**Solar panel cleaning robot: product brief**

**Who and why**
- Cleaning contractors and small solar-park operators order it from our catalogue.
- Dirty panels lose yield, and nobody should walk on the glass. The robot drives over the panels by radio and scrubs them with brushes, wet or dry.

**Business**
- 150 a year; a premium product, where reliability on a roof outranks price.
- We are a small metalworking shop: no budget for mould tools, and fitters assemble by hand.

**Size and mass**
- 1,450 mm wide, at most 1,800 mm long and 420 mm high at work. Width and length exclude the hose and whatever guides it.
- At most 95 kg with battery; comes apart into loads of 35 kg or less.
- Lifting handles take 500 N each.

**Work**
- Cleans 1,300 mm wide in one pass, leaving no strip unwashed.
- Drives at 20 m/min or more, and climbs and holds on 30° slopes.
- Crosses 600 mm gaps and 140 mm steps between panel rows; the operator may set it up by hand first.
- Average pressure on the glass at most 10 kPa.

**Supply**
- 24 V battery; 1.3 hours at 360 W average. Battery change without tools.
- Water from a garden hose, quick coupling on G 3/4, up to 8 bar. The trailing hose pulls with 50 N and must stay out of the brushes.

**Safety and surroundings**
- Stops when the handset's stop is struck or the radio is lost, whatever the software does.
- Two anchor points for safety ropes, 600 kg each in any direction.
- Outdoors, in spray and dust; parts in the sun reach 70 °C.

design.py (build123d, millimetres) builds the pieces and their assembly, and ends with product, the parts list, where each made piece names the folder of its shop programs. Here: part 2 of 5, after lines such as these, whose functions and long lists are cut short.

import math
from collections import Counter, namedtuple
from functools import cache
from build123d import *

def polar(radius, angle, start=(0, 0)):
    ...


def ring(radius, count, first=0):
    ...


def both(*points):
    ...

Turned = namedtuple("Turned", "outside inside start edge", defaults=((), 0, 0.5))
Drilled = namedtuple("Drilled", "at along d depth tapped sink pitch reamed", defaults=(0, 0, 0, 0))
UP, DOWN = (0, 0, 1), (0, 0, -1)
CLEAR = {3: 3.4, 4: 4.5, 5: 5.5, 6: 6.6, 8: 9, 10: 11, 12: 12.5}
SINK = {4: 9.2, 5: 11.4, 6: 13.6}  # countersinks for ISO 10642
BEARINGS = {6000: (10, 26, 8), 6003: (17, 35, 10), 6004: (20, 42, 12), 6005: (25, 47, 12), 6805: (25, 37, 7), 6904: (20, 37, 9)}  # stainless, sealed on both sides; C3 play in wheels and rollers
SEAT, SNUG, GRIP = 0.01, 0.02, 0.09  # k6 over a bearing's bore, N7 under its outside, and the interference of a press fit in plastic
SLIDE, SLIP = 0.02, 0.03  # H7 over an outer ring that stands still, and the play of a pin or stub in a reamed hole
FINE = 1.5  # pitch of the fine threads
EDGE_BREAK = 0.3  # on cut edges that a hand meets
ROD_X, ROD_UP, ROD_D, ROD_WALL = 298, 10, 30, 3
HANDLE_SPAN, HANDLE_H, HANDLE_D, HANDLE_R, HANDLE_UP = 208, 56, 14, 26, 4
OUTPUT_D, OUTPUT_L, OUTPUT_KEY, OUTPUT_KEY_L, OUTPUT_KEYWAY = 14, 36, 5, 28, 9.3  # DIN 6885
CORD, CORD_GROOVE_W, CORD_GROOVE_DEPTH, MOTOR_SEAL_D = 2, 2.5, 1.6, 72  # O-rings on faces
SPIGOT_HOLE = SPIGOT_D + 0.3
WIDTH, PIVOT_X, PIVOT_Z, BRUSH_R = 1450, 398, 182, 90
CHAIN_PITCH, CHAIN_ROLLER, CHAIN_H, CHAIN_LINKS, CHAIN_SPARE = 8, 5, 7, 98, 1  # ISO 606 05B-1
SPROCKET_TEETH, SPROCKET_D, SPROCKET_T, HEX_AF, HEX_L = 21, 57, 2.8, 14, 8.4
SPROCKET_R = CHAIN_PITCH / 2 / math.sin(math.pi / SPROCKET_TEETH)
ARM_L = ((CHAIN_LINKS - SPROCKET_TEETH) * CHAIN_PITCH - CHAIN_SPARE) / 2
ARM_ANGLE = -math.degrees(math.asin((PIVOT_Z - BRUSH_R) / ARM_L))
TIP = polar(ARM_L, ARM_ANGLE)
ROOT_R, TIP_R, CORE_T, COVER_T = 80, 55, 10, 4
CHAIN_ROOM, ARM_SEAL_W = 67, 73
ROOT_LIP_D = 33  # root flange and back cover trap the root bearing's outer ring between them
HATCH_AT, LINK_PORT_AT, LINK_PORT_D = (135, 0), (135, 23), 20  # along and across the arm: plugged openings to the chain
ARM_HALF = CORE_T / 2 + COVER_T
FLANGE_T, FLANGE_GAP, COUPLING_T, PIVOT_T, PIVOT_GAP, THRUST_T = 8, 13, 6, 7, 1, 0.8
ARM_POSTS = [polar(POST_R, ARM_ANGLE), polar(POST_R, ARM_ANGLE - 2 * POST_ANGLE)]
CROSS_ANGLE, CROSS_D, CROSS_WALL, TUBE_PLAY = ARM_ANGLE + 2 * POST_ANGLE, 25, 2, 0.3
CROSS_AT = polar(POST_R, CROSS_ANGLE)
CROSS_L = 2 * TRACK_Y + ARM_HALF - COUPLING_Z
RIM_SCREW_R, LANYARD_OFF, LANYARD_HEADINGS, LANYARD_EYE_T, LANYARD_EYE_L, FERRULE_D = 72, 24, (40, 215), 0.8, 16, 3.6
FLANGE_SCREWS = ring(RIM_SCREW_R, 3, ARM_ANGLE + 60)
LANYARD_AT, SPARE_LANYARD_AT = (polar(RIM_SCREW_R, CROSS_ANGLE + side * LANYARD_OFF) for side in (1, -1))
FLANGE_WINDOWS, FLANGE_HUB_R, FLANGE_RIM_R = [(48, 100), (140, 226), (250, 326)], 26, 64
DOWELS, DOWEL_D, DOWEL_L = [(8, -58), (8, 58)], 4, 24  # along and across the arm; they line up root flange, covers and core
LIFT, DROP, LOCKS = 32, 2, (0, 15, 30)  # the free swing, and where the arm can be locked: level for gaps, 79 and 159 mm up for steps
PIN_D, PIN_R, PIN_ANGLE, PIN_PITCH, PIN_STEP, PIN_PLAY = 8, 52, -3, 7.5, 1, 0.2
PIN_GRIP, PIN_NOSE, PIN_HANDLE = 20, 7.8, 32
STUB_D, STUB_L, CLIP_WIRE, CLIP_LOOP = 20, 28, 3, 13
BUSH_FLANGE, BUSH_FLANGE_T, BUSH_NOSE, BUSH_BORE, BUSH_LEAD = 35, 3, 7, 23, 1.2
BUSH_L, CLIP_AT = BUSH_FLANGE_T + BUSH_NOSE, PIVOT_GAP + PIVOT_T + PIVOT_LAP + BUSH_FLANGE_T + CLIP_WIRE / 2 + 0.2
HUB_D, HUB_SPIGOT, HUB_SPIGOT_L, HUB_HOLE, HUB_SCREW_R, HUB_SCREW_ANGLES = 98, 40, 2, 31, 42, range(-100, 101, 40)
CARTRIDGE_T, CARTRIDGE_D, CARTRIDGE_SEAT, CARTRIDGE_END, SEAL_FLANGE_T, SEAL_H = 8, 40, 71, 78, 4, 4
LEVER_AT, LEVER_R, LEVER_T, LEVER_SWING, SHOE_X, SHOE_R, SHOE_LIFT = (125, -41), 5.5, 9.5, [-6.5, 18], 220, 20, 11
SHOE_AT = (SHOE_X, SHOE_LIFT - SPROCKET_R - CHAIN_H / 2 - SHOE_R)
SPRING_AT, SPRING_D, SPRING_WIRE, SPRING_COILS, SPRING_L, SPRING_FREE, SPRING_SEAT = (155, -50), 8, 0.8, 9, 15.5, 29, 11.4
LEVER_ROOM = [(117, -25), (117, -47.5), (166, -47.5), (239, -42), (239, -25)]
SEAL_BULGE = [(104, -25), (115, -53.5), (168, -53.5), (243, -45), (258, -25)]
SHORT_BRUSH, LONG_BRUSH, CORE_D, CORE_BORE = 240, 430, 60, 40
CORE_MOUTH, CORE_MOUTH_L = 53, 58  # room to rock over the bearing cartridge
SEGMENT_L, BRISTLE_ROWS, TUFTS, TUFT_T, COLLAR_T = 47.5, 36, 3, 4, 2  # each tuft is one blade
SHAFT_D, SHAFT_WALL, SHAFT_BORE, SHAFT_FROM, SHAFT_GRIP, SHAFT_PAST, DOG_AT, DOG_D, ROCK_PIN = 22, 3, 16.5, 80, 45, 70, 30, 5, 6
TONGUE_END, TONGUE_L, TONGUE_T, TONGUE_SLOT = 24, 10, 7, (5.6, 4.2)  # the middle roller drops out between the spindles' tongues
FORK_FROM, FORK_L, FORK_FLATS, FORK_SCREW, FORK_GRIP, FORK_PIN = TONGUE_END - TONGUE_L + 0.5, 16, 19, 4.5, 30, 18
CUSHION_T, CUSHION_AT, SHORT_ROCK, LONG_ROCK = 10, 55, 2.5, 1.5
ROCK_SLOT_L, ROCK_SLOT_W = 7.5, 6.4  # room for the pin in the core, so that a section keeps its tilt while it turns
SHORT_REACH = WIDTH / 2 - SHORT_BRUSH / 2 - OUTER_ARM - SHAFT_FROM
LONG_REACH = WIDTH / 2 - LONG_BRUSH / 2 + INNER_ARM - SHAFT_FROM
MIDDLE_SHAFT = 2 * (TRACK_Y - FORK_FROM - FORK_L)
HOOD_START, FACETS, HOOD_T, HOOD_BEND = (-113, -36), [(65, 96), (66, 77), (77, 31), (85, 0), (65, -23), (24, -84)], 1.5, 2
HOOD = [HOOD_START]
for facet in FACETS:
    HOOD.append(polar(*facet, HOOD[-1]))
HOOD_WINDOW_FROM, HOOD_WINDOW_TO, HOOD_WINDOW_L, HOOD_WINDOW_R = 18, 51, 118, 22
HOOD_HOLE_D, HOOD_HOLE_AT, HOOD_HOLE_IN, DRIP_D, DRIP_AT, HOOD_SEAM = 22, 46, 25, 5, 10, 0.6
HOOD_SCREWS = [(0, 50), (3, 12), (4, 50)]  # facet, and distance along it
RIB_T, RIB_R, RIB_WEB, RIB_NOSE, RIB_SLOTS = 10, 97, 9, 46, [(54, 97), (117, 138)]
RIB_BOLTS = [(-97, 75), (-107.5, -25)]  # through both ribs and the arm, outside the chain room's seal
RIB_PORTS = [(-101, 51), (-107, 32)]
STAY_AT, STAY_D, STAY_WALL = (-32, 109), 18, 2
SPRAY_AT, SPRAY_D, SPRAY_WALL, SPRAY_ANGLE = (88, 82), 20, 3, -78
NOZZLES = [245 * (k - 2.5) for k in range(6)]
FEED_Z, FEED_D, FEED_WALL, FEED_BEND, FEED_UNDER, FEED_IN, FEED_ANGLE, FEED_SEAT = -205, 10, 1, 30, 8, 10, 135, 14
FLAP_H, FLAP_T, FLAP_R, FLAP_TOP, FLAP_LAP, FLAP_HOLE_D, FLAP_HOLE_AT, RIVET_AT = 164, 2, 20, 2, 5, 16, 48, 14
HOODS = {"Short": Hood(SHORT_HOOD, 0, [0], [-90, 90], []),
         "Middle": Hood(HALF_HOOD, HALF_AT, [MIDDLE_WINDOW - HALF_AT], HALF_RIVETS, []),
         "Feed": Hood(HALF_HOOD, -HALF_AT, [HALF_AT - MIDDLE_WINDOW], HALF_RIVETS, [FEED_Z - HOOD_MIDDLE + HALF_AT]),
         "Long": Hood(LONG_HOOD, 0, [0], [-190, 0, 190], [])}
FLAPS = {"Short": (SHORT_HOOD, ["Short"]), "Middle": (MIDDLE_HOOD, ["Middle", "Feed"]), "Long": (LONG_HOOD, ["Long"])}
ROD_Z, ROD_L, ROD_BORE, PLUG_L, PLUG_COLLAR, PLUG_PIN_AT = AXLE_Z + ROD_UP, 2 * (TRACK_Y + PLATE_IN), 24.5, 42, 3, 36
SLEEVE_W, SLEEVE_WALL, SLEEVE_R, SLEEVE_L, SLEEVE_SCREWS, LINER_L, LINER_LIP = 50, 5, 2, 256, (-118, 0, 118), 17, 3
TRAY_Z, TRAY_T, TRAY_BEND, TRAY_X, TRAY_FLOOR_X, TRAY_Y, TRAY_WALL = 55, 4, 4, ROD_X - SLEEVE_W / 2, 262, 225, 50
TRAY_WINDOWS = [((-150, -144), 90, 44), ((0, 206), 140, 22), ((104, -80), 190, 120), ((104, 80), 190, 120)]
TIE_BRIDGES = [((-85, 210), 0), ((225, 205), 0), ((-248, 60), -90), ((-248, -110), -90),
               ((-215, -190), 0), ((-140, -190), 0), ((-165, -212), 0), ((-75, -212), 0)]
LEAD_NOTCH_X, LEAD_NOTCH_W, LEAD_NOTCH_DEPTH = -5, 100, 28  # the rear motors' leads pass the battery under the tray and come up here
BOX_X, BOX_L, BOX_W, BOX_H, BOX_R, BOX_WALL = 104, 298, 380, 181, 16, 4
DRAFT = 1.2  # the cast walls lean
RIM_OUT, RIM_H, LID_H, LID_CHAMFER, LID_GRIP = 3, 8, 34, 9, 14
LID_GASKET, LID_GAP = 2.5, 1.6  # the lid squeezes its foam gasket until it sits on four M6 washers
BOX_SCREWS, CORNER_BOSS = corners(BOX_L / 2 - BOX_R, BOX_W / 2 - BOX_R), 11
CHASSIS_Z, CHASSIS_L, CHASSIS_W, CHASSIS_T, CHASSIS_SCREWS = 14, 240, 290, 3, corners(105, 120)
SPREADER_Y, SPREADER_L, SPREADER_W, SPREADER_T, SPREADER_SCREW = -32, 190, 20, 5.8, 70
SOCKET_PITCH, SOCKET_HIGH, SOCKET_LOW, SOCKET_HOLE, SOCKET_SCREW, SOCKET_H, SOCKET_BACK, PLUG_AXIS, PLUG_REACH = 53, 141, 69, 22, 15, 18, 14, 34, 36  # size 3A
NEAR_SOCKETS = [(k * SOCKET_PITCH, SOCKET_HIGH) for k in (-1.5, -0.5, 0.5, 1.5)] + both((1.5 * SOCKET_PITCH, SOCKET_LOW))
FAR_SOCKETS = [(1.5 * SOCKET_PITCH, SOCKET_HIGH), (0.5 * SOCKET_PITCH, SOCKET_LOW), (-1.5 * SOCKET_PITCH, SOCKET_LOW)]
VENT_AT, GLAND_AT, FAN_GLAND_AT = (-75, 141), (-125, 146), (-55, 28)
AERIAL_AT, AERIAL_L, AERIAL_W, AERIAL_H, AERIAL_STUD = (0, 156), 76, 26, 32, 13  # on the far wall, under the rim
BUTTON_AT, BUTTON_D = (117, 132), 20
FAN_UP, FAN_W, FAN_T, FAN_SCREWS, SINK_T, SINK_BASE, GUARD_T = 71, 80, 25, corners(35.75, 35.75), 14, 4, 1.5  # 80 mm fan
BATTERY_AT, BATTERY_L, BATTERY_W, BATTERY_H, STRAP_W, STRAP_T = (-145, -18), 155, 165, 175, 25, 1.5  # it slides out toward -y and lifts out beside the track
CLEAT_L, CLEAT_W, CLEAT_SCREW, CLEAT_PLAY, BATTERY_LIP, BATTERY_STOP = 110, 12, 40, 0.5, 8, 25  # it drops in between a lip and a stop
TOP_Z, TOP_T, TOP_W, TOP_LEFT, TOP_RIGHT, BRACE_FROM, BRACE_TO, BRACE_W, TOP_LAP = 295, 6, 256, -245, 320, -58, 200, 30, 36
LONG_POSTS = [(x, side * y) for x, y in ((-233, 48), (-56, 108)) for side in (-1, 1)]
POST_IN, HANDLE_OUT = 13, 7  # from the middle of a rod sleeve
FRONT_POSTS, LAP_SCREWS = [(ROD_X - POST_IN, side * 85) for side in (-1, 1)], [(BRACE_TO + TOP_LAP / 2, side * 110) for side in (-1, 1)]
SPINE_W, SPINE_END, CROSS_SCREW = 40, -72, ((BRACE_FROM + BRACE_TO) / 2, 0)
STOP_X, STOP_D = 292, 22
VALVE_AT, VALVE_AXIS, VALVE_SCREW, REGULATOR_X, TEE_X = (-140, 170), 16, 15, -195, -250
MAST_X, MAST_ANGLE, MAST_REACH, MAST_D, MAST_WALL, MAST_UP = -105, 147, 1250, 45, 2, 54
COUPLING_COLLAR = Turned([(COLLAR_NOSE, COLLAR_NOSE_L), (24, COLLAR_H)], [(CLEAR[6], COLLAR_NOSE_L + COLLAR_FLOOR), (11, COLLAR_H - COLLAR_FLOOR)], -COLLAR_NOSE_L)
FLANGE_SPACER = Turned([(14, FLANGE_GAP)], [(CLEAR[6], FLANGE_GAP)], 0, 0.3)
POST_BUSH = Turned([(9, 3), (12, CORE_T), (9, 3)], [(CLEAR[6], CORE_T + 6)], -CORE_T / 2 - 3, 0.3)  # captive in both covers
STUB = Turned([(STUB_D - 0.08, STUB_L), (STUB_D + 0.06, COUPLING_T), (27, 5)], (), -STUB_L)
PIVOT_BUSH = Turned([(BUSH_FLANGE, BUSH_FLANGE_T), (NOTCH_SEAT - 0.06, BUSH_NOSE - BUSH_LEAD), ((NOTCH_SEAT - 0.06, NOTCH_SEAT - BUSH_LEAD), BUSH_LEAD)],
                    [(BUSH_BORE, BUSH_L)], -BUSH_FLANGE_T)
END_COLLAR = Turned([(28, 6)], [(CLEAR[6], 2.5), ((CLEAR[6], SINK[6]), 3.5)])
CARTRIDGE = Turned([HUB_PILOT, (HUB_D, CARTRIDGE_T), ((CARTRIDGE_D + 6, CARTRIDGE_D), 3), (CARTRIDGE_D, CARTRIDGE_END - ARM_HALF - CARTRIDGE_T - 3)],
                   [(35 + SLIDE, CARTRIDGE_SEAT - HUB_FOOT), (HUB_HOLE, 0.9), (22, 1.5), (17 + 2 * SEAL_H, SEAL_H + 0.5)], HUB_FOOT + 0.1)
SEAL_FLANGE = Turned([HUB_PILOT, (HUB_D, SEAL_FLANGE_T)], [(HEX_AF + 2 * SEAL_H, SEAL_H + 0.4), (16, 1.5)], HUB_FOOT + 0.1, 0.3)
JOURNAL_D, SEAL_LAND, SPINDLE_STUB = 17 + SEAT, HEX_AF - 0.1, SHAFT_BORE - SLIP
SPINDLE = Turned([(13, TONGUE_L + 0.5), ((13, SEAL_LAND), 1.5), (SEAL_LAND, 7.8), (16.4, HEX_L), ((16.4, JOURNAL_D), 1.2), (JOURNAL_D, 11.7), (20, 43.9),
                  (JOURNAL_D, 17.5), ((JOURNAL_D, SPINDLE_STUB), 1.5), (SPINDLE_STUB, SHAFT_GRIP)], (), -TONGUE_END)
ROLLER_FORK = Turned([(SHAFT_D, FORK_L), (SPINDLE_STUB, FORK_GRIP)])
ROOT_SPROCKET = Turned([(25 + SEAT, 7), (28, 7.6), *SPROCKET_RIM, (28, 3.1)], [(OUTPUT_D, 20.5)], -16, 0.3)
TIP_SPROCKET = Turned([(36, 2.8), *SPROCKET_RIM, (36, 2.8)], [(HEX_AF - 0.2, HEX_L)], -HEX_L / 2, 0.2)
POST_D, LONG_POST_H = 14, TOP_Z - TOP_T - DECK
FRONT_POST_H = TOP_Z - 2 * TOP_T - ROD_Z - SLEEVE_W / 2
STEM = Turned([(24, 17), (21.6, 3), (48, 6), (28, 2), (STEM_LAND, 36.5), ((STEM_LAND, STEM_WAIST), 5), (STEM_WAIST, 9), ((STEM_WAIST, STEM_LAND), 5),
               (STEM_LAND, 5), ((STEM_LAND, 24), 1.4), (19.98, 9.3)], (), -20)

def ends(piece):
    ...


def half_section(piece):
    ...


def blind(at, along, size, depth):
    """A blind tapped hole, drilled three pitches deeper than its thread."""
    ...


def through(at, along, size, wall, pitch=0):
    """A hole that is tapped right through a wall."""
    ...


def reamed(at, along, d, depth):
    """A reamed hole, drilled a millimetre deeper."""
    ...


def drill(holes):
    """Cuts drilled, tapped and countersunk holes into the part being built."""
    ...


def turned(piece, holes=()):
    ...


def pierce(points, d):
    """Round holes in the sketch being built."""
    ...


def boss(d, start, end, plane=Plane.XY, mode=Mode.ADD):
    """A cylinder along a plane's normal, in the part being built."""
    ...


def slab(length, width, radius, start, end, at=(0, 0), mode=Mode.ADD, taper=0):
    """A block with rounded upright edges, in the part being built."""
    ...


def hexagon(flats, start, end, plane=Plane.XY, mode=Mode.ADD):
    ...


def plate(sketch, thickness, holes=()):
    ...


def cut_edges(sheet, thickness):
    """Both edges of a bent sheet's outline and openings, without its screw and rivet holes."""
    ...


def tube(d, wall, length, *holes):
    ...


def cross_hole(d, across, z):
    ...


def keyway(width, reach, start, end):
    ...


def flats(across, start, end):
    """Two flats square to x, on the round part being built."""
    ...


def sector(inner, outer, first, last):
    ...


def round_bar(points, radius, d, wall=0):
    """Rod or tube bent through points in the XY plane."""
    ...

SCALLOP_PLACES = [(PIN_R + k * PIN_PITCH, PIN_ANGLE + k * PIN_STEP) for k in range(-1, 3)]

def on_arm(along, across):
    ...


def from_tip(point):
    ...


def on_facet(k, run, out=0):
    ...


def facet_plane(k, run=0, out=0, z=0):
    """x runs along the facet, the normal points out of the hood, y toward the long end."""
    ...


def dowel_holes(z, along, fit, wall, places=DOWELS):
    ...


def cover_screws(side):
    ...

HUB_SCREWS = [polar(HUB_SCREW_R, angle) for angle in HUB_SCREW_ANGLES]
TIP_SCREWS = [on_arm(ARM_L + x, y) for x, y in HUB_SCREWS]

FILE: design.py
ARM_BORES = [(CROSS_AT, CROSS_D + TUBE_PLAY), (from_tip(STAY_AT), STAY_D + TUBE_PLAY), (from_tip(SPRAY_AT), SPRAY_D + TUBE_PLAY)]


@cache
def arm_outline():
    shoulder = from_tip(on_facet(2, 25))
    upper = math.degrees(math.atan2(shoulder[1], shoulder[0]) + math.acos(ROOT_R / math.hypot(*shoulder)))
    lower = ARM_ANGLE - math.degrees(math.acos((ROOT_R - TIP_R) / ARM_L))
    nose = on_facet(5, RIB_NOSE)
    chin = math.degrees(math.atan2(nose[1], nose[0]) - math.acos(TIP_R / math.hypot(*nose)))
    with BuildSketch() as flat:
        with BuildLine():
            FilletPolyline(polar(TIP_R, chin, TIP), from_tip(nose), *map(from_tip, HOOD[5:2:-1]), shoulder, polar(ROOT_R, upper), radius=8)
            CenterArc((0, 0), ROOT_R, upper, 360 + lower - upper)
            Line(polar(ROOT_R, lower), polar(TIP_R, lower, TIP))
            CenterArc(TIP, TIP_R, lower, chin - lower)
        make_face()
    return flat.sketch


ARM_BOLTS = [(from_tip(at), CLEAR[5]) for at in RIB_BOLTS] + [(at, CLEAR[4]) for at in TIP_SCREWS] + [(ARM_POSTS[1], CLEAR[6])]


def arm_sketch(holes):
    with BuildSketch() as flat:
        add(arm_outline())
        for at, d in holes:
            pierce([at], d)
    return flat.sketch


CORE_M4 = [at for side in (1, -1) for at in cover_screws(side)]
CORE_HOLES = ([through((*at, CORE_T), DOWN, size, CORE_T) for size, places in ((4, CORE_M4), (5, FLANGE_SCREWS)) for at in places]
              + [Drilled((*at, CORE_T), DOWN, d, CORE_T + 1) for at, d in ARM_BOLTS] + dowel_holes(CORE_T, DOWN, -SNUG, CORE_T))


def chain_room(width, bay, radius):
    """A slot round the chain with a bay for its tensioner, along x."""
    with BuildSketch() as room:
        with Locations((ARM_L / 2, 0)):
            SlotCenterToCenter(ARM_L, width)
        Polygon(*bay, align=None)
        fillet([v for v in room.vertices() if 1 < v.X < ARM_L - 1], radius)
    return room.sketch


def core_sketch():
    with BuildSketch() as room:
        add(chain_room(CHAIN_ROOM, LEVER_ROOM, 3))
        with Locations(SPRING_AT):
            RectangleRounded(SPRING_SEAT, SPRING_L, 1.6, align=(Align.CENTER, Align.MIN))
    with BuildSketch() as flat:
        add(arm_sketch(ARM_BORES))
        add(room.sketch, rotation=ARM_ANGLE, mode=Mode.SUBTRACT)
    return flat.sketch


def arm_seal_line():
    """The middle of the O-ring round the chain room."""
    return chain_room(ARM_SEAL_W, SEAL_BULGE, 8).wire().rotate(Axis.Z, ARM_ANGLE)


def make_arm_core():
    outer, inner = (arm_seal_line().offset_2d(side * CORD_GROOVE_W / 2) for side in (1, -1))
    groove = Face(outer, [inner])
    with BuildPart() as core:
        extrude(core_sketch(), CORE_T, dir=UP)
        for z in (0, CORE_T - CORD_GROOVE_DEPTH):
            extrude(Pos(0, 0, z) * groove, CORD_GROOVE_DEPTH, dir=UP, mode=Mode.SUBTRACT)
        drill(CORE_HOLES)
    return core.part


def make_arm_seal():
    path = arm_seal_line()
    with BuildPart() as seal:
        with BuildSketch(Plane(path @ 0, z_dir=path % 0)):
            Circle(CORD / 2)
        sweep(path=path)
    return seal.part


HATCH, LINK_PORT = (on_arm(*HATCH_AT), SPIGOT_HOLE), (on_arm(*LINK_PORT_AT), LINK_PORT_D)


def cover_sketch(side, *openings):
    """side is 1 for the cover on the motor's side, -1 for that under the flanges."""
    with BuildSketch() as flat:
        add(arm_sketch([*ARM_BORES, *ARM_BOLTS, *openings]))
        pierce([(0, 0)], SPIGOT_HOLE if side > 0 else ROOT_LIP_D)
        pierce([TIP], HUB_HOLE)
        pierce(ARM_POSTS[:1], POST_BUSH.outside[0][0] + TUBE_PLAY)
        pierce(FLANGE_SCREWS, CLEAR[5])
    return flat.sketch


def cover_holes(side):
    face, inward = COVER_T if side > 0 else 0, (0, 0, -side)
    sunk = [Drilled((*at, face), inward, CLEAR[4], COVER_T + 1, sink=SINK[4]) for at in cover_screws(side)]
    return sunk + dowel_holes(face, inward, SLIP, COVER_T) + dowel_holes(face, inward, SLIP if side > 0 else -SNUG, COVER_T, [LEVER_AT])


def make_cover(side, *openings):
    face = COVER_T if side > 0 else 0
    with BuildPart() as cover:
        extrude(cover_sketch(side, *openings), COVER_T, dir=UP)
        boss(HUB_SPIGOT, face, face - side * HUB_SPIGOT_L, Plane((*TIP, 0)), Mode.SUBTRACT)
        drill(cover_holes(side))
    return cover.part


def make_face_cover():
    return make_cover(1)


def make_chain_cover():
    """Through its hatch the chain is gauged, greased and opened; the old chain draws the new one round both sprockets."""
    return make_cover(1, HATCH)


def make_back_cover():
    """Through its port the chain's closing link goes in, and a dolly backs it while it is riveted or punched out."""
    return make_cover(-1, LINK_PORT)


ROOT_CAP = Turned([(38, 4), (ROOT_LIP_D - 0.1, 0.8)], [(0, 1.2), (30, 3.6)], -4, 0.2)
BREATHER = [Drilled((0, -ROOT_CAP.outside[0][0] / 2, -1.8), (0, 1, 0), 1.5, 5)]  # it vents the chain room, and points down between the flanges
ROOT_FLANGE_HOLES = ([Drilled((*at, FLANGE_T), DOWN, CLEAR[5], FLANGE_T + 1) for at in FLANGE_SCREWS] + [through((*at, FLANGE_T), DOWN, 6, FLANGE_T) for at in ARM_POSTS]
                     + dowel_holes(FLANGE_T, DOWN, SLIP, FLANGE_T))
ROOT_SET_SCREW = [through((*polar(ROOT_R, CROSS_ANGLE), FLANGE_T / 2), (*polar(-1, CROSS_ANGLE), 0), 4, 8)]


def flange_sketch():
    with BuildSketch() as flat:
        Circle(ROOT_R)
        pierce([CROSS_AT], CROSS_D + TUBE_PLAY)
    return flat.sketch


def make_root_flange():
    with BuildPart() as flange:
        with BuildSketch():
            add(flange_sketch())
            pierce([(0, 0)], ROOT_LIP_D)
        extrude(amount=FLANGE_T)
        boss(BEARINGS[6805][1] - SNUG, FLANGE_T - BEARINGS[6805][2], FLANGE_T, mode=Mode.SUBTRACT)
        drill(ROOT_FLANGE_HOLES + ROOT_SET_SCREW)
    return flange.part


def make_root_cap():
    return turned(ROOT_CAP, BREATHER)


LOCK_R, LOCK_ANGLE = SCALLOP_PLACES[-1]
COUPLING_HOLES = ([Drilled((*at, 0), UP, CLEAR[5], COUPLING_T + 1, sink=SINK[5]) for at in FLANGE_SCREWS] + [through((*at, 0), UP, 4, COUPLING_T) for at in (LANYARD_AT, SPARE_LANYARD_AT)]
                  + [Drilled((*polar(LOCK_R, LOCK_ANGLE - lift), 0), UP, PIN_D + PIN_PLAY, COUPLING_T + 1) for lift in LOCKS])


def flange_windows():
    with BuildSketch() as windows:
        for first, last in FLANGE_WINDOWS:
            add(sector(FLANGE_HUB_R, FLANGE_RIM_R, ARM_ANGLE + first, ARM_ANGLE + last))
        fillet(windows.vertices(), 7)
    return windows.sketch


def swing_slot():
    """The lock pin meets its ends at the top and the bottom of the arm's swing, and beds there in a round seat for each of its three places."""
    with BuildSketch() as slot:
        for radius, _ in SCALLOP_PLACES[:-1]:
            play = math.degrees(PIN_PLAY / 2 / radius)
            with BuildLine(mode=Mode.PRIVATE):
                run = CenterArc((0, 0), radius, PIN_ANGLE - LIFT + play, LIFT + DROP - 2 * play)
            SlotArc(run, PIN_D + PIN_PLAY)
    return slot.sketch


def make_coupling_flange():
    with BuildPart() as flange:
        with BuildSketch():
            add(flange_sketch())
            pierce([(0, 0)], STUB_D)
            add([flange_windows(), swing_slot()], mode=Mode.SUBTRACT)
        extrude(amount=COUPLING_T)
        drill(COUPLING_HOLES)
    return flange.part


def make_blanking_plug(hole):
    """Shuts an opening in an arm's cover, which squeezes its rubber skirt; it ends flush with the cover's inside."""
    lead, skirt, cap = 1, hole + 0.7, 1.5
    return turned(Turned([((hole - 1, skirt), lead), (skirt, COVER_T - lead), (skirt + 3, cap)], [(skirt - 5, COVER_T), (0, cap)], -COVER_T, 0.2))


def make_flange_spacer():
    return turned(FLANGE_SPACER)


def make_post_bush():
    return turned(POST_BUSH)


def make_coupling_collar():
    return turned(COUPLING_COLLAR)


STUB_THREAD, STUB_CLIP_HOLE = [blind((0, 0, -STUB_L), UP, 6, 8)], [cross_hole(CLIP_WIRE + 0.3, STUB_D, -CLIP_AT)]


def make_pivot_stub():
    return turned(STUB, STUB_THREAD + STUB_CLIP_HOLE)


def make_pivot_bush():
    return turned(PIVOT_BUSH)


def make_plain_bearing():
    return turned(Turned([(BUSH_BORE + GRIP, BUSH_L)], [(STUB_D, BUSH_L)], -BUSH_FLANGE_T, 0.3))


def make_end_collar():
    return turned(END_COLLAR)


def annulus(outside, bore):
    with BuildSketch() as flat:
        Circle(outside / 2)
        Circle(bore / 2, mode=Mode.SUBTRACT)
    return flat.sketch


THRUST_D, THRUST_BORE = 40, 20.4


def make_thrust_washer():
    return plate(annulus(THRUST_D, THRUST_BORE), THRUST_T)


def make_spring_clip():
    hug, kink, dive = (STUB_D + CLIP_WIRE) / 2 - 0.1, 4, 55
    with BuildPart() as clip:
        with BuildLine() as path:
            saddle = CenterArc((0, 0), hug, 45, 90)
            lip = JernArc(saddle @ 0, -(saddle % 0), kink, 85)
            PolarLine(lip @ 1, 12, direction=lip % 1)
            waist = JernArc(saddle @ 1, saddle % 1, kink, -45 - dive)
            rise = CLIP_LOOP + polar(CLIP_LOOP, dive)[0] - (waist @ 1).Y
            neck = PolarLine(waist @ 1, rise / math.sin(math.radians(dive)), direction=waist % 1)
            loop = JernArc(neck @ 1, neck % 1, CLIP_LOOP, 180 + dive)
            leg = Line(loop @ 1, (30, 0))
        with BuildSketch(Plane(leg @ 1, z_dir=leg % 1)):
            Circle(CLIP_WIRE / 2)
        sweep(path=path.wire())
    return clip.part


def make_lanyard_eye():
    with BuildPart() as eye:
        with BuildSketch():
            Circle(4.5)
            Rectangle(LANYARD_EYE_L / 2, 3, align=(Align.MIN, Align.CENTER))
            pierce([(0, 0)], CLEAR[4])
        extrude(amount=LANYARD_EYE_T)
        boss(FERRULE_D, LANYARD_EYE_L - 9, LANYARD_EYE_L, Plane((0, 0, FERRULE_D / 2 + 0.1), z_dir=(1, 0, 0)))
    return eye.part


def make_lock_pin():
    """Ball-lock pin: the handle's shoulder is at z = 0, on the pivot plate; the load is on its plain shank. Its button lets the balls sink in."""
    with BuildPart() as pin:
        revolve(half_section(Turned([(24, 3), ((24, 13), 7), (13, 14), ((13, 18), 4), (18, 4), (PIN_D, PIN_GRIP + PIN_NOSE)], (), -PIN_HANDLE, 0.8)), Axis.Z)
        boss(19, -PIN_HANDLE, 2.5 - PIN_HANDLE, mode=Mode.SUBTRACT)
        boss(8, -PIN_HANDLE - 1, 3 - PIN_HANDLE)
        with Locations((0, 0, PIN_GRIP + 1.25)), PolarLocations(3.2, 4, 45):
            Sphere(1.5, rotation=(0, 0, 90))
    return pin.part


CARTRIDGE_HOLES = [through((*at, ARM_HALF), UP, 4, CARTRIDGE_T) for at in HUB_SCREWS]
SEAL_FLANGE_HOLES = [Drilled((*at, ARM_HALF + SEAL_FLANGE_T), DOWN, CLEAR[4], SEAL_FLANGE_T + 1, sink=SINK[4]) for at in HUB_SCREWS]
SPINDLE_HOLES = [cross_hole(DOG_D, SPINDLE_STUB, SHAFT_FROM + DOG_AT)]


def make_bearing_cartridge():
    """Both bearings of a spindle lie in its one bore, 54 mm apart; it reaches into the overhung brush."""
    return turned(CARTRIDGE, CARTRIDGE_HOLES)


def make_seal_flange():
    return turned(SEAL_FLANGE, SEAL_FLANGE_HOLES)


def make_lip_seal(shaft):
    with BuildPart() as seal:
        with BuildSketch(Plane.XZ), Locations((shaft / 2, 0)):
            Polygon((0.6, 0), (SEAL_H, 0), (SEAL_H, SEAL_H), (2.8, SEAL_H), (2.8, 1.2), (1.6, 1.2), (1.2, 3.6), (-0.15, 3.6), (-0.15, 2.8), align=None)
        revolve(axis=Axis.Z)
    return seal.part


def tongue_slot():
    with BuildSketch(Plane.YZ) as slot:
        with Locations((0, -FORK_FROM - FORK_SCREW)):
            SlotOverall(*TONGUE_SLOT, rotation=90)
    return slot.sketch


def make_spindle():
    with BuildPart() as spindle:
        revolve(half_section(SPINDLE), Axis.Z)
        with BuildSketch():
            Circle(JOURNAL_D)
            RegularPolygon(HEX_AF / 2, 6, major_radius=False, mode=Mode.SUBTRACT)
        extrude(amount=HEX_L / 2, both=True, mode=Mode.SUBTRACT)
        flats(TONGUE_T, -TONGUE_END, TONGUE_L - TONGUE_END)
        extrude(tongue_slot(), TONGUE_T, both=True, mode=Mode.SUBTRACT)
        drill(SPINDLE_HOLES)
    return spindle.part


FORK_GAP = TONGUE_T + 0.1
FORK_CHEEK = (FORK_FLATS - FORK_GAP) / 2
FORK_HOLES = [Drilled((FORK_FLATS / 2, 0, FORK_SCREW), (-1, 0, 0), TONGUE_SLOT[1], FORK_CHEEK + 1), through((-FORK_FLATS / 2, 0, FORK_SCREW), (1, 0, 0), 4, FORK_CHEEK),
              cross_hole(DOG_D, SPINDLE_STUB, FORK_L + FORK_PIN)]


def make_roller_fork():
    with BuildPart() as fork:
        revolve(half_section(ROLLER_FORK), Axis.Z)
        Box(FORK_GAP, 2 * SHAFT_D, 2 * TONGUE_L, mode=Mode.SUBTRACT)
        flats(FORK_FLATS, 0, TONGUE_L)
        drill(FORK_HOLES)
    return fork.part


ROLLER_SEAT, FLANK_ANGLE, HEX_BORE = CHAIN_ROLLER / 2 + 0.1, 28, HEX_AF + 0.06


def tooth_gap():
    """The gap of a sprocket that lies on +y."""
    foot = polar(ROLLER_SEAT, -FLANK_ANGLE, (0, SPROCKET_R))
    top = polar(6, 90 - FLANK_ANGLE, foot)
    with BuildSketch() as gap:
        with BuildLine():
            ThreePointArc(foot, (0, SPROCKET_R - ROLLER_SEAT), (-foot[0], foot[1]))
            Polyline((-foot[0], foot[1]), (-top[0], top[1]), top, foot)
        make_face()
    return gap.sketch


def tooth_gaps():
    gap = tooth_gap()
    with BuildSketch() as gaps:
        with PolarLocations(0, SPROCKET_TEETH):
            add(gap)
    return gaps.sketch


def make_root_sprocket():
    with BuildPart() as sprocket:
        revolve(half_section(ROOT_SPROCKET), Axis.Z)
        extrude(tooth_gaps(), SPROCKET_T, both=True, mode=Mode.SUBTRACT)
        keyway(OUTPUT_KEY, OUTPUT_KEYWAY, *ends(ROOT_SPROCKET))
    return sprocket.part


def make_tip_sprocket():
    with BuildPart() as sprocket:
        revolve(half_section(TIP_SPROCKET), Axis.Z)
        extrude(tooth_gaps(), SPROCKET_T, both=True, mode=Mode.SUBTRACT)
        hexagon(HEX_BORE, *ends(TIP_SPROCKET), mode=Mode.SUBTRACT)
    return sprocket.part


def chain_runs(out=0):
    """The chain's pitch line, or a line so far outside it: from the top of the root sprocket, round the tip sprocket and back over the shoe."""
    r, shoe, tip = SPROCKET_R + out, SHOE_R + CHAIN_H / 2 - out, (ARM_L, 0)
    onto, off = (math.degrees(math.atan2(SHOE_AT[1], SHOE_X - x) + side * math.acos((r + shoe) / math.dist(SHOE_AT, (x, 0)))) for x, side in ((ARM_L, 1), (0, -1)))
    with BuildLine(mode=Mode.PRIVATE):
        return [Line((0, r), (ARM_L, r)), ThreePointArc((ARM_L, r), (ARM_L + r, 0), polar(r, onto, tip)), Line(polar(r, onto, tip), polar(-shoe, onto, SHOE_AT)),
                ThreePointArc(*[polar(-shoe, angle, SHOE_AT) for angle in (onto, (onto + off) / 2, off)]), Line(polar(-shoe, off, SHOE_AT), polar(r, off)),
                ThreePointArc(polar(r, off), (-r, 0), (0, r))]

def chain_rollers():
    lengths = [run.length for run in chain_runs(SPROCKET_TEETH * CHAIN_PITCH / math.tau - SPROCKET_R)]  # the links are chords on the sprockets
    pitch, passed, rollers = sum(lengths) / CHAIN_LINKS, 0, []
    for run, length in zip(chain_runs(), lengths):
        rollers += [run @ ((k * pitch - passed) / length) for k in range(CHAIN_LINKS) if passed <= k * pitch < passed + length]
        passed += length
    return rollers


def make_chain():
    outer, inner = (Wire([run.edge() for run in chain_runs(side * CHAIN_H / 2)]) for side in (1, -1))
    rollers = chain_rollers()
    with BuildPart() as chain:
        for z in (1.6, -3.4):  # link plates as two bands, without the pins' ends
            extrude(Pos(0, 0, z) * Face(outer, [inner]), 1.8, dir=UP)
        with Locations(*rollers):
            Cylinder(CHAIN_ROLLER / 2, 4)
    return chain.part


def on_lever(along, across):
    return (along - LEVER_AT[0], across - LEVER_AT[1])


LEVER_HOLE = [Drilled((0, 0, LEVER_T), DOWN, DOWEL_D + 0.1, LEVER_T + 1)]


def lever_sketch(notched=True):
    heel, crown, toe = (polar(SHOE_R, angle, on_lever(*SHOE_AT)) for angle in (98, 90, 45))
    with BuildSketch() as flat:
        with BuildLine():
            CenterArc((0, 0), LEVER_R, 104, 176)
            Polyline(polar(LEVER_R, 280), (toe[0], toe[1] - 2.5), toe)
            ThreePointArc(toe, crown, heel)
            Polyline(heel, (22, 11), polar(LEVER_R, 104))
        make_face()
        if notched:
            with Locations(on_lever(*SPRING_AT)):
                RectangleRounded(SPRING_SEAT, SPRING_L, 1.6, align=(Align.CENTER, Align.MIN), mode=Mode.SUBTRACT)
    return flat.sketch


def make_tension_lever():
    return plate(lever_sketch(), LEVER_T, LEVER_HOLE)


def make_tension_spring():
    return tube(SPRING_D, SPRING_WIRE, SPRING_L)


def make_cross_tube():
    return tube(CROSS_D, CROSS_WALL, CROSS_L)


# Brush rollers

STUB_SHAFT_BORE = [reamed((0, 0, 0), UP, SHAFT_BORE, SHAFT_GRIP + 1)]


def stub_shaft_holes(reach):
    return [cross_hole(DOG_D, SHAFT_D, DOG_AT), cross_hole(ROCK_PIN, SHAFT_D, reach)]


def make_short_shaft():
    return tube(SHAFT_D, SHAFT_WALL, SHORT_REACH + SHAFT_PAST, STUB_SHAFT_BORE, stub_shaft_holes(SHORT_REACH))


def make_long_shaft():
    return tube(SHAFT_D, SHAFT_WALL, LONG_REACH + SHAFT_PAST, STUB_SHAFT_BORE, stub_shaft_holes(LONG_REACH))


MIDDLE_PINS = (LONG_BRUSH / 2 + TONGUE_L - FORK_L, MIDDLE_SHAFT - SHORT_BRUSH / 2 - TONGUE_L + FORK_L)
MIDDLE_SHAFT_BORES = [reamed((0, 0, z), along, SHAFT_BORE, FORK_GRIP + 1) for z, along in ((0, UP), (MIDDLE_SHAFT, DOWN))]
MIDDLE_SHAFT_HOLES = [cross_hole(ROCK_PIN, SHAFT_D, z) for z in MIDDLE_PINS] + [cross_hole(DOG_D, SHAFT_D, z) for z in (FORK_PIN, MIDDLE_SHAFT - FORK_PIN)]


def make_middle_shaft():
    return tube(SHAFT_D, SHAFT_WALL, MIDDLE_SHAFT, MIDDLE_SHAFT_BORES, MIDDLE_SHAFT_HOLES)


def make_brush_cushion():
    return plate(annulus(CORE_BORE, SHAFT_D), CUSHION_T)


def core_slot(length):
    with BuildSketch(Plane.YZ) as slot:
        with Locations((0, length / 2)):
            SlotOverall(ROCK_SLOT_L, ROCK_SLOT_W, rotation=90)
    return slot.sketch


def core_tube(length):
    return Turned([(CORE_D, length)], [(CORE_MOUTH, CORE_MOUTH_L), ((CORE_BORE + 3, CORE_BORE), 1.5), (CORE_BORE, length - CORE_MOUTH_L - 1.5)])


def make_core(length):
    with BuildPart() as core:
        revolve(half_section(core_tube(length)), Axis.Z)
        extrude(core_slot(length), CORE_D, both=True, mode=Mode.SUBTRACT)
    return core.part


def make_short_core():
    return make_core(SHORT_BRUSH)


def make_long_core():
    return make_core(LONG_BRUSH)


def make_bristle_ring():
    """One segment of a roller brush: a collar with staggered rows of tufts, and a cross hole through which the section's pin is driven out."""
    root, top, pitch = CORE_D / 2 + COLLAR_T, BRUSH_R - 0.05, SEGMENT_L / TUFTS
    tufts = [(row, k) for row in range(BRISTLE_ROWS) for k in range(TUFTS) if 2 * row % BRISTLE_ROWS or k != TUFTS // 2]
    with BuildPart(mode=Mode.PRIVATE) as tuft:
        with BuildSketch(Plane.XZ.offset(-TUFT_T / 2)):
            Polygon((root - 1, -2.5), (top, -5), (top, 5), (root - 1, 2.5), align=None)
        extrude(amount=TUFT_T)
    with BuildPart() as segment:
        boss(2 * root, -SEGMENT_L / 2, SEGMENT_L / 2)
        boss(CORE_D + 0.1, -SEGMENT_L / 2, SEGMENT_L / 2, mode=Mode.SUBTRACT)
        boss(CLEAR[ROCK_PIN], -root, root, Plane.YZ, Mode.SUBTRACT)
        with Locations(*[Pos(0, 0, (k - (TUFTS - 1) / 2 + (row % 2 - 0.5) / 3) * pitch) * Rot(0, 0, 360 * row / BRISTLE_ROWS) for row, k in tufts]):
            add(tuft.part, clean=False)
    return segment.part


# Hoods

def hood_screws_z(hood):
    return [(RIB_T - hood.length) / 2, (hood.length - RIB_T) / 2]


def facet_cuts(hood, k):
    """What is cut out of facet k, with x from the facet's rear corner and y against the hood's z."""
    with BuildSketch() as cuts:
        for facet, run in HOOD_SCREWS:
            if facet == k:
                with Locations(*[(run, -z) for z in hood_screws_z(hood)]):
                    Circle(CLEAR[4] / 2)
        if k == 2:
            with Locations(*[(DRIP_AT, -z) for z in hood.windows]):
                Circle(DRIP_D / 2)
        if k == 4:
            with Locations(*[(HOOD_HOLE_AT, side * (hood.length / 2 - HOOD_HOLE_IN)) for side in (-1, 1) if side * hood.at <= 0]):
                Circle(HOOD_HOLE_D / 2)
        if k == 5:
            with Locations(*[(RIVET_AT, -z) for z in hood.rivets]):
                Circle(2.05)
    return cuts.sketch


def hood_openings(hood):
    """Openings that run through a bend: the facet behind it, how far they reach back and on from the corner, z, width, corner radius."""
    windows = [(2, FACETS[2][0] - HOOD_WINDOW_FROM, HOOD_WINDOW_TO, z, HOOD_WINDOW_L, HOOD_WINDOW_R) for z in hood.windows]
    return windows + [(1, 30, 9, z, FEED_D + 10, 6) for z in hood.feed]


def make_hood(hood):
    with BuildPart() as sheet:
        with BuildSketch():
            with BuildLine():
                mitres = [polar(HOOD_T / math.cos(math.radians(a - b) / 2), (a + b) / 2 + 90, at) for (_, a), (_, b), at in zip(FACETS, FACETS[1:], HOOD[1:])]
                skin = [on_facet(0, 0, HOOD_T), *mitres, on_facet(5, FACETS[5][0], HOOD_T)]
                FilletPolyline(*HOOD, radius=HOOD_BEND)
                FilletPolyline(*skin, radius=HOOD_BEND + HOOD_T)
                Line(HOOD[0], skin[0])
                Line(HOOD[-1], skin[-1])
            make_face()
        extrude(amount=hood.length / 2, both=True)
        for k in (0, 2, 3, 4, 5):
            extrude(facet_plane(k) * facet_cuts(hood, k), 2 * HOOD_T, both=True, mode=Mode.SUBTRACT)
        for k, back, on, z, width, radius in hood_openings(hood):
            for plane, reach in ((facet_plane(k, FACETS[k][0], z=z), -back), (facet_plane(k + 1, z=z), on)):
                with BuildSketch(plane) as half:
                    with Locations(((reach - math.copysign(2, reach)) / 2, 0)):
                        Rectangle(abs(reach) + 2, width)
                    fillet(half.vertices().group_by(Axis.X)[-1 if reach > 0 else 0], radius)
                extrude(amount=2 * HOOD_T, both=True, mode=Mode.SUBTRACT)
        chamfer(cut_edges(sheet, HOOD_T), EDGE_BREAK)
    return sheet.part


def make_short_hood():
    return make_hood(HOODS["Short"])


def make_middle_hood():
    return make_hood(HOODS["Middle"])


def make_feed_hood():
    return make_hood(HOODS["Feed"])


def make_long_hood():
    return make_hood(HOODS["Long"])


def flap_rivets(size):
    return [HOODS[name].at + z for name in FLAPS[size][1] for z in HOODS[name].rivets]


def flap_sketch(size):
    """x runs down from the top edge; the flap laps over the arms."""
    half = FLAPS[size][0] / 2
    low, high = -half - FLAP_LAP * (size != "Short"), half + FLAP_LAP * (size != "Long")
    with BuildSketch() as flat:
        Polygon((0, low), (FLAP_H, low), (FLAP_H, high), (0, high), align=None)
        fillet(flat.vertices().group_by(Axis.X)[-1], FLAP_R)
        fillet(flat.vertices().group_by(Axis.X)[0], 3)
        pierce([(RIVET_AT - FLAP_TOP, -z) for z in flap_rivets(size)], 4.1)
        pierce([(FLAP_HOLE_AT, 0)], FLAP_HOLE_D)
    return flat.sketch


def make_short_flap():
    return plate(flap_sketch("Short"), FLAP_T)


def make_middle_flap():
    return plate(flap_sketch("Middle"), FLAP_T)


def make_long_flap():
    return plate(flap_sketch("Long"), FLAP_T)


def rib_sketch():
    nose = on_facet(5, RIB_NOSE)
    with BuildSketch() as slots:
        Polygon(*HOOD[::-1], (0, 0), align=None)
        offset(amount=-RIB_WEB, kind=Kind.INTERSECTION)
        add(sector(RIB_R + RIB_WEB, 150, *RIB_SLOTS[0]) + sector(RIB_R + RIB_WEB, 150, *RIB_SLOTS[1]), mode=Mode.INTERSECT)
        fillet(slots.vertices(), 3)
    with BuildSketch() as flat:
        with BuildLine():
            FilletPolyline(polar(RIB_R, 41), on_facet(5, RIB_NOSE - 8, -11), on_facet(5, RIB_NOSE, -9), nose, *HOOD[5::-1], on_facet(0, 0, -10), (-RIB_R, 0), radius=HOOD_BEND + 0.5)
            CenterArc((0, 0), RIB_R, 41, 139)
        make_face()
        add(slots.sketch, mode=Mode.SUBTRACT)
        pierce([STAY_AT], STAY_D + TUBE_PLAY)
        pierce([SPRAY_AT], SPRAY_D + TUBE_PLAY)
    return flat.sketch


def to_facet(k, point):
    """How far along facet k a point lies, and how deep under it."""
    local = facet_plane(k).to_local_coords(Vector(*point, 0))
    return local.X, -local.Z


def into_rib(k, run):
    plane = facet_plane(k, run, z=RIB_T / 2)
    return tuple(plane.origin), tuple(-plane.z_dir)


RIB_CLAMPS = [(2, STAY_AT, STAY_D), (5, SPRAY_AT, SPRAY_D)]  # set screws onto both tubes
RIB_HOLES = ([blind(*into_rib(k, run), 4, 8) for k, run in HOOD_SCREWS] + [Drilled((*at, RIB_T), DOWN, CLEAR[5], RIB_T + 1) for at in RIB_BOLTS] + [Drilled((*at, RIB_T), DOWN, 8, RIB_T + 1) for at in RIB_PORTS]
             + [through(*into_rib(k, to_facet(k, at)[0]), 4, to_facet(k, at)[1] - d / 2) for k, at, d in RIB_CLAMPS])


def make_hood_rib():
    return plate(rib_sketch(), RIB_T, RIB_HOLES)


def make_hood_tube():
    return tube(STAY_D, STAY_WALL, WIDTH)


def make_tube_insert(bore):
    return turned(Turned([(bore + GRIP, 10)], [(bore - 3, 8), (0, 2)], -10))  # its soft ribs are one plain skirt


SPRAY_HOLES = ([Drilled((*polar(SPRAY_D / 2, angle), z + WIDTH / 2), (*polar(-1, angle), 0), d, 6) for angle, d, places in ((SPRAY_ANGLE, 4, NOZZLES), (FEED_ANGLE, 8, [FEED_Z])) for z in places]
               + [blind((0, 0, 0), UP, 16, 20), blind((0, 0, WIDTH), DOWN, 16, 20)])


def make_spray_pipe():
    return tube(SPRAY_D, SPRAY_WALL, WIDTH, SPRAY_HOLES)


def make_saddle(reach, neck, bore, socket=0):
    """A clamp saddle round the spray pipe, with its branch along +x; it is drawn shut, without hinge, screw and seal"""
    with BuildPart() as saddle:
        boss(SPRAY_D + 7, -10, 10)
        boss(neck, 0, reach, Plane.YZ)
        boss(SPRAY_D, -10, 10, mode=Mode.SUBTRACT)
        boss(bore, 0, reach, Plane.YZ, Mode.SUBTRACT)
        if socket:
            boss(socket, FEED_SEAT, reach, Plane.YZ, Mode.SUBTRACT)
    return saddle.part


NOZZLE_REACH = 36


def make_nozzle_body():
    return make_saddle(NOZZLE_REACH, 13, 4)


def make_feed_saddle():
    return make_saddle(28, 16, 8, FEED_D)


def make_nozzle_cap():
    with BuildPart() as cap:
        revolve(half_section(Turned([(19, 13), (10, 4)], [(13, 8), (1.2, 9)], -8, 0.3)), Axis.Z)
        with Locations((-10, 0, -1.5), (10, 0, -1.5)):
            Box(6, 3, 11)
    return cap.part


FEED_TOP = HOOD[3][1] - FEED_UNDER
FEED_START = on_facet(2, FEED_IN, -FEED_UNDER)
FEED_PATH = [FEED_START, polar((FEED_TOP - FEED_START[1]) / math.sin(math.radians(FACETS[2][1])), FACETS[2][1], FEED_START),
             polar((FEED_TOP - SPRAY_AT[1]) / math.sin(math.radians(FEED_ANGLE)), FEED_ANGLE, SPRAY_AT), polar(FEED_SEAT, FEED_ANGLE, SPRAY_AT)]


def make_feed_pipe():
    return round_bar(FEED_PATH, FEED_BEND, FEED_D, FEED_WALL)


UNION_L = 30


def make_hose_union():
    return turned(Turned([(15, 12), (13, UNION_L - 24), (15, 12)], [(FEED_D, UNION_L / 2), (7, UNION_L / 2)], -UNION_L / 2))


# Cradle

CLEATS = {side: (BATTERY_AT[0], BATTERY_AT[1] + side * ((BATTERY_W + CLEAT_W) / 2 + CLEAT_PLAY)) for side in (-1, 1)}
CLEAT_SCREWS = [(x + side * CLEAT_SCREW, y) for x, y in CLEATS.values() for side in (-1, 1)]


def tray_floor_sketch():
    with BuildSketch() as flat:
        RectangleRounded(2 * TRAY_FLOOR_X, 2 * TRAY_Y, 30)
        Rectangle(2 * (TRAY_X - TRAY_T - TRAY_BEND), SLEEVE_L)
        for at, length, width in TRAY_WINDOWS:
            with Locations(at):
                RectangleRounded(length, width, 10, mode=Mode.SUBTRACT)
        with Locations((LEAD_NOTCH_X, -TRAY_Y)):
            RectangleRounded(LEAD_NOTCH_W, 2 * LEAD_NOTCH_DEPTH, 10, mode=Mode.SUBTRACT)
        fillet([v for v in flat.vertices().group_by(Axis.Y)[0] if abs(v.X - LEAD_NOTCH_X) < LEAD_NOTCH_W], 5)
        with Locations(*[(BATTERY_AT[0] + side * (BATTERY_L / 2 + 2), BATTERY_AT[1]) for side in (-1, 1)]):
            SlotOverall(STRAP_W + 6, 4, rotation=90, mode=Mode.SUBTRACT)
        for at, heading in TIE_BRIDGES:
            with Locations(*[polar(6, heading + side, at) for side in (-90, 90)]):
                SlotOverall(9, 3, rotation=heading, mode=Mode.SUBTRACT)
        pierce(LONG_POSTS + [(BOX_X + x, y) for x, y in BOX_SCREWS], CLEAR[6])
        pierce(CLEAT_SCREWS, CLEAR[4])
        pierce([(VALVE_AT[0] + side * VALVE_SCREW, VALVE_AT[1]) for side in (-1, 1)], CLEAR[4])
    return flat.sketch


def make_tray():
    with BuildPart() as tray:
        with BuildSketch(Plane.XZ) as section:
            Rectangle(2 * TRAY_X, TRAY_WALL, align=(Align.CENTER, Align.MIN))
            fillet(section.vertices().group_by(Axis.Y)[0], TRAY_BEND + TRAY_T)
            with Locations((0, TRAY_T)):
                RectangleRounded(2 * (TRAY_X - TRAY_T), 2 * TRAY_WALL, TRAY_BEND, align=(Align.CENTER, Align.MIN), mode=Mode.SUBTRACT)
            Rectangle(2 * (TRAY_X - TRAY_T - TRAY_BEND), TRAY_WALL, mode=Mode.SUBTRACT)
        extrude(amount=SLEEVE_L / 2, both=True)
        extrude(tray_floor_sketch(), TRAY_T, dir=UP)
        with BuildSketch(Plane.YZ):
            with Locations(*[(y, ROD_Z - TRAY_Z) for y in SLEEVE_SCREWS]):
                Circle(CLEAR[5] / 2)
        extrude(amount=TRAY_X, both=True, mode=Mode.SUBTRACT)
        chamfer(cut_edges(tray, TRAY_T), EDGE_BREAK)
    return tray.part


SLEEVE_HANDLE, SLEEVE_POSTS = [(HANDLE_OUT, side * HANDLE_SPAN / 2) for side in (-1, 1)], [(x - ROD_X, y) for x, y in FRONT_POSTS]
SLEEVE_HOLES = ([through((-SLEEVE_W / 2, y, 0), (1, 0, 0), 5, SLEEVE_WALL) for y in SLEEVE_SCREWS] + [through((0, 0, -SLEEVE_W / 2), UP, 5, SLEEVE_WALL)]
                + [Drilled((*at, face * SLEEVE_W / 2), (0, 0, -face), d, SLEEVE_WALL + 1) for at in SLEEVE_HANDLE + SLEEVE_POSTS for face, d in ((1, CLEAR[6]), (-1, 12))])


def make_rod_sleeve():
    with BuildPart() as sleeve:
        with BuildSketch(Plane.XZ):
            RectangleRounded(SLEEVE_W, SLEEVE_W, SLEEVE_R)
            Rectangle(SLEEVE_W - 2 * SLEEVE_WALL, SLEEVE_W - 2 * SLEEVE_WALL, mode=Mode.SUBTRACT)
        extrude(amount=SLEEVE_L / 2, both=True)
        drill(SLEEVE_HOLES)
    return sleeve.part


LINER_W, LINER_BORE = SLEEVE_W - 2 * SLEEVE_WALL - TUBE_PLAY, ROD_D + TUBE_PLAY
LINER_HOLE = [Drilled((-LINER_W / 2, 0, SLEEVE_L / 2 - SLEEVE_SCREWS[-1]), (1, 0, 0), CLEAR[5], 6)]  # the tip of a tray screw pins the liner


def make_sleeve_liner():
    with BuildPart() as liner:
        slab(SLEEVE_W, SLEEVE_W, SLEEVE_R, -LINER_LIP, 0)
        slab(LINER_W, LINER_W, SLEEVE_R, 0, LINER_L)
        boss(LINER_BORE, -LINER_LIP, LINER_L, mode=Mode.SUBTRACT)
        drill(LINER_HOLE)
    return liner.part


def make_clamp_knob():
    with BuildPart() as knob:
        with BuildSketch(Plane.XY.offset(8)):
            Circle(12.5)
            pierce(ring(14, 6), 8)
        extrude(amount=8)
        boss(12, 0, 8)
        boss(5, -15, 0)
    return knob.part


def post_holes(height):
    return [blind((0, 0, 0), UP, 6, 15), blind((0, 0, height), DOWN, 6, 15)]


def make_post(height):
    with BuildPart() as post:
        boss(POST_D, 0, height)
        drill(post_holes(height))
    return post.part


def make_long_post():
    return make_post(LONG_POST_H)


def make_front_post():
    return make_post(FRONT_POST_H)


CLEAT_HOLES = [through((*at, 0), UP, 4, BATTERY_LIP) for at in both((CLEAT_SCREW, 0))]


def make_cleat(height):
    with BuildPart() as cleat:
        Box(CLEAT_L, CLEAT_W, height, align=(Align.CENTER, Align.CENTER, Align.MIN))
        drill(CLEAT_HOLES)
    return cleat.part


def make_battery_lip():
    return make_cleat(BATTERY_LIP)


def make_battery_stop():
    return make_cleat(BATTERY_STOP)


def top_plate_sketch():
    half, span = TOP_W / 2, BRACE_TO - BRACE_FROM
    rise = half - 22
    with BuildSketch() as flat:
        Polygon((TOP_LEFT, -60), (TOP_LEFT + 45, -half), (BRACE_FROM, -half), (BRACE_FROM, half), (TOP_LEFT + 45, half), (TOP_LEFT, 60), align=None)
        with Locations((BRACE_TO + TOP_LAP / 2, 0)):
            Rectangle(TOP_LAP, TOP_W)
        thick = BRACE_W * math.hypot(span, 2 * rise) / span
        for side in (-1, 1):
            left, right = side * (half - thick / 2), -side * (half - thick / 2)
            Polygon((BRACE_FROM, left - thick / 2), (BRACE_TO, right - thick / 2), (BRACE_TO, right + thick / 2), (BRACE_FROM, left + thick / 2), align=None)
        fillet(flat.vertices(), 8)
        pierce([*LONG_POSTS, *LAP_SCREWS, CROSS_SCREW], CLEAR[6])
        pierce([(MAST_X, 0)], STEM.outside[0][0] + TUBE_PLAY)
    return flat.sketch


def make_top_plate():
    return plate(top_plate_sketch(), TOP_T)


FRONT_PLATE_HOLES = [through((*at, TOP_T), DOWN, 6, TOP_T) for at in (*LAP_SCREWS, CROSS_SCREW)]


def front_plate_sketch():
    half = TOP_W / 2
    with BuildSketch() as flat:
        Polygon((BRACE_TO, -half), (TOP_RIGHT - 25, -half), (TOP_RIGHT, 30 - half), (TOP_RIGHT, half - 30), (TOP_RIGHT - 25, half), (BRACE_TO, half), align=None)
        with Locations((SPINE_END, 0)):
            Rectangle(BRACE_TO - SPINE_END, SPINE_W, align=(Align.MIN, Align.CENTER))
        fillet(flat.vertices(), 8)
        pierce(FRONT_POSTS, CLEAR[6])
        pierce([(STOP_X, 0)], STOP_D + TUBE_PLAY)  # IEC 60947-5-1
    return flat.sketch


def make_front_plate():
    return plate(front_plate_sketch(), TOP_T, FRONT_PLATE_HOLES)


BATTERY_LEAD = (-45, BATTERY_W / 2 - 5, BATTERY_H + 12)  # an angled gland on top


def make_battery():
    with BuildPart() as battery:
        slab(BATTERY_L, BATTERY_W, 8, 0, BATTERY_H - 30)
        slab(BATTERY_L - 3, BATTERY_W - 3, 6.5, BATTERY_H - 30, BATTERY_H - 28)
        slab(BATTERY_L, BATTERY_W, 8, BATTERY_H - 28, BATTERY_H)
        fillet(battery.edges().group_by(Axis.Z)[-1], 3)
        boss(20, -40, 0, Plane(BATTERY_LEAD, z_dir=(0, 1, 0)))
        slab(24, 24, 4, BATTERY_H, BATTERY_H + 24, (BATTERY_LEAD[0], BATTERY_LEAD[1] - 36))
        slab(24, 56, 4, BATTERY_H, BATTERY_H + 16, (BATTERY_LEAD[0], -45))  # cover of the main fuse
        for z in (70, 90, 110):
            boss(7, -1, 1, Plane((62, -BATTERY_W / 2, z), z_dir=(0, -1, 0)))  # charge lamps
    return battery.part


def make_battery_strap():
    with BuildPart() as strap:
        with BuildSketch(Plane.XZ):
            RectangleRounded(BATTERY_L + 2 * STRAP_T, BATTERY_H + TRAY_T + 2 * STRAP_T, STRAP_T)
            with Locations((-BATTERY_L / 2 - 4, 40)):
                RectangleRounded(7, 36, 2)  # cam buckle
            Rectangle(BATTERY_L, BATTERY_H + TRAY_T, mode=Mode.SUBTRACT)
        extrude(amount=STRAP_W / 2, both=True)
    return strap.part


# Electronics box

def on_wall(heading, across, up):
    """A plane on the drafted outside of the wall that faces heading; x runs to the right, y up."""
    half = (BOX_W if heading % 180 else BOX_L) / 2 - RIM_OUT - (BOX_H - up) * math.tan(math.radians(DRAFT))
    out, down = polar(1, DRAFT)
    return Plane((*polar(across, heading + 90, polar(half, heading)), up), x_dir=(*polar(1, heading + 90), 0), z_dir=(*polar(out, heading), -down))


NEAR, RIGHT, FAR = -90, 0, 90
SOCKETS = [on_wall(NEAR, *at) for at in NEAR_SOCKETS] + [on_wall(FAR, *at) for at in FAR_SOCKETS]
FAN, FAN_GLAND = on_wall(NEAR, 0, FAN_UP), on_wall(NEAR, *FAN_GLAND_AT)
BUTTON, GLAND, VENT = on_wall(RIGHT, *BUTTON_AT), on_wall(RIGHT, *GLAND_AT), on_wall(FAR, *VENT_AT)
AERIAL = on_wall(FAR, *AERIAL_AT)


def into_wall(plane, x=0, y=0):
    return tuple(plane.from_local_coords((x, y, 0))), tuple(-plane.z_dir)


WALL_HOLES = ([Drilled(*into_wall(plane), SOCKET_HOLE, BOX_WALL + 1) for plane in SOCKETS] + [Drilled(*into_wall(AERIAL), CLEAR[12], BOX_WALL + 1)]
              + [through(*into_wall(plane, 0, side * SOCKET_SCREW), 3, BOX_WALL) for plane in SOCKETS for side in (-1, 1)]
              + [through(*into_wall(FAN, *at), 4, BOX_WALL) for at in FAN_SCREWS]
              + [through(*into_wall(plane), size, BOX_WALL, FINE) for plane, size in ((BUTTON, BUTTON_D), (GLAND, 12), (FAN_GLAND, 12), (VENT, 12))])
BOX_HOLES = ([blind((*at, z), way, 6, 18) for at in BOX_SCREWS for z, way in ((0, UP), (BOX_H, DOWN))]
             + [blind((*at, CHASSIS_Z), DOWN, 4, 8.5) for at in CHASSIS_SCREWS])


def cast_shell(height, stock, bosses=(), boss_h=0, boss_r=0, bevel=0):
    """The outside of an open casting and the room in it, with the rim on z = 0 and the closed end at height; stock is left on both for facing."""
    length, width, radius, slope = BOX_L - 2 * RIM_OUT, BOX_W - 2 * RIM_OUT, BOX_R - RIM_OUT, math.tan(math.radians(DRAFT))
    grow, deep = stock * slope, height - BOX_WALL
    with BuildPart() as room:
        slab(length + 2 * (grow - BOX_WALL), width + 2 * (grow - BOX_WALL), radius + grow - BOX_WALL, -stock, deep, taper=DRAFT)
        for at in bosses:
            with Locations((*at, height - boss_h)):
                Cone(boss_r, boss_r + 2, boss_h, align=(Align.CENTER, Align.CENTER, Align.MIN), mode=Mode.SUBTRACT)
        if bevel:
            chamfer(room.faces().sort_by(Axis.Z)[-1].outer_wire().edges(), bevel - 2.5)
        else:
            fillet(room.faces().sort_by(Axis.Z)[-1].edges(), 3)
        with Locations(*[(*at, -stock) for at in BOX_SCREWS]):
            Cone(CORNER_BOSS - grow, CORNER_BOSS + height * slope, height + stock, align=(Align.CENTER, Align.CENTER, Align.MIN), mode=Mode.SUBTRACT)
    with BuildPart() as shell:
        slab(length, width, radius, 0, height + stock, taper=DRAFT)
        if bevel:
            chamfer(shell.edges().group_by(Axis.Z)[-1], bevel + stock)
        slab(BOX_L + 2 * grow, BOX_W + 2 * grow, BOX_R + grow, -stock, RIM_H, taper=DRAFT)
        fillet(shell.faces().filter_by(Axis.Z).sort_by(Axis.Z)[1].inner_wires()[0].edges(), 2)
    return shell.part, room.part


def box_casting(stock=0):
    return [Pos(0, 0, BOX_H) * Rot(180, 0, 0) * shape for shape in cast_shell(BOX_H, stock, CHASSIS_SCREWS, CHASSIS_Z, 7)]


def make_electronics_box():
    outside, room = box_casting()
    with BuildPart() as box:
        add(outside)
        add(room, mode=Mode.SUBTRACT)
        drill(WALL_HOLES + BOX_HOLES)
    return box.part


LID_HOLES = [Drilled((*at, 0), UP, CLEAR[6], LID_GRIP + 1) for at in BOX_SCREWS]
LID_POCKET_D = 13


def lid_casting(stock=0):
    return cast_shell(LID_H, stock, bevel=LID_CHAMFER)


def make_box_lid():
    """No lead goes to it: with its four screws out, it slides away to either side under the top plate."""
    outside, room = lid_casting()
    with BuildPart() as lid:
        add(outside)
        add(room, mode=Mode.SUBTRACT)
        for at in BOX_SCREWS:
            boss(LID_POCKET_D, LID_GRIP, LID_H, Plane((*at, 0)), Mode.SUBTRACT)
        drill(LID_HOLES)
    return lid.part


def lid_gasket_sketch():
    land = RIM_OUT + BOX_WALL
    with BuildSketch() as flat:
        RectangleRounded(BOX_L, BOX_W, BOX_R)
        RectangleRounded(BOX_L - 2 * land, BOX_W - 2 * land, BOX_R - land, mode=Mode.SUBTRACT)
        with Locations(*BOX_SCREWS):
            Circle(CORNER_BOSS)
        pierce(BOX_SCREWS, LID_POCKET_D)
    return flat.sketch


def make_lid_gasket():
    return plate(lid_gasket_sketch(), LID_GASKET)


SPREADER_SCREWS = both((SPREADER_SCREW, SPREADER_Y))
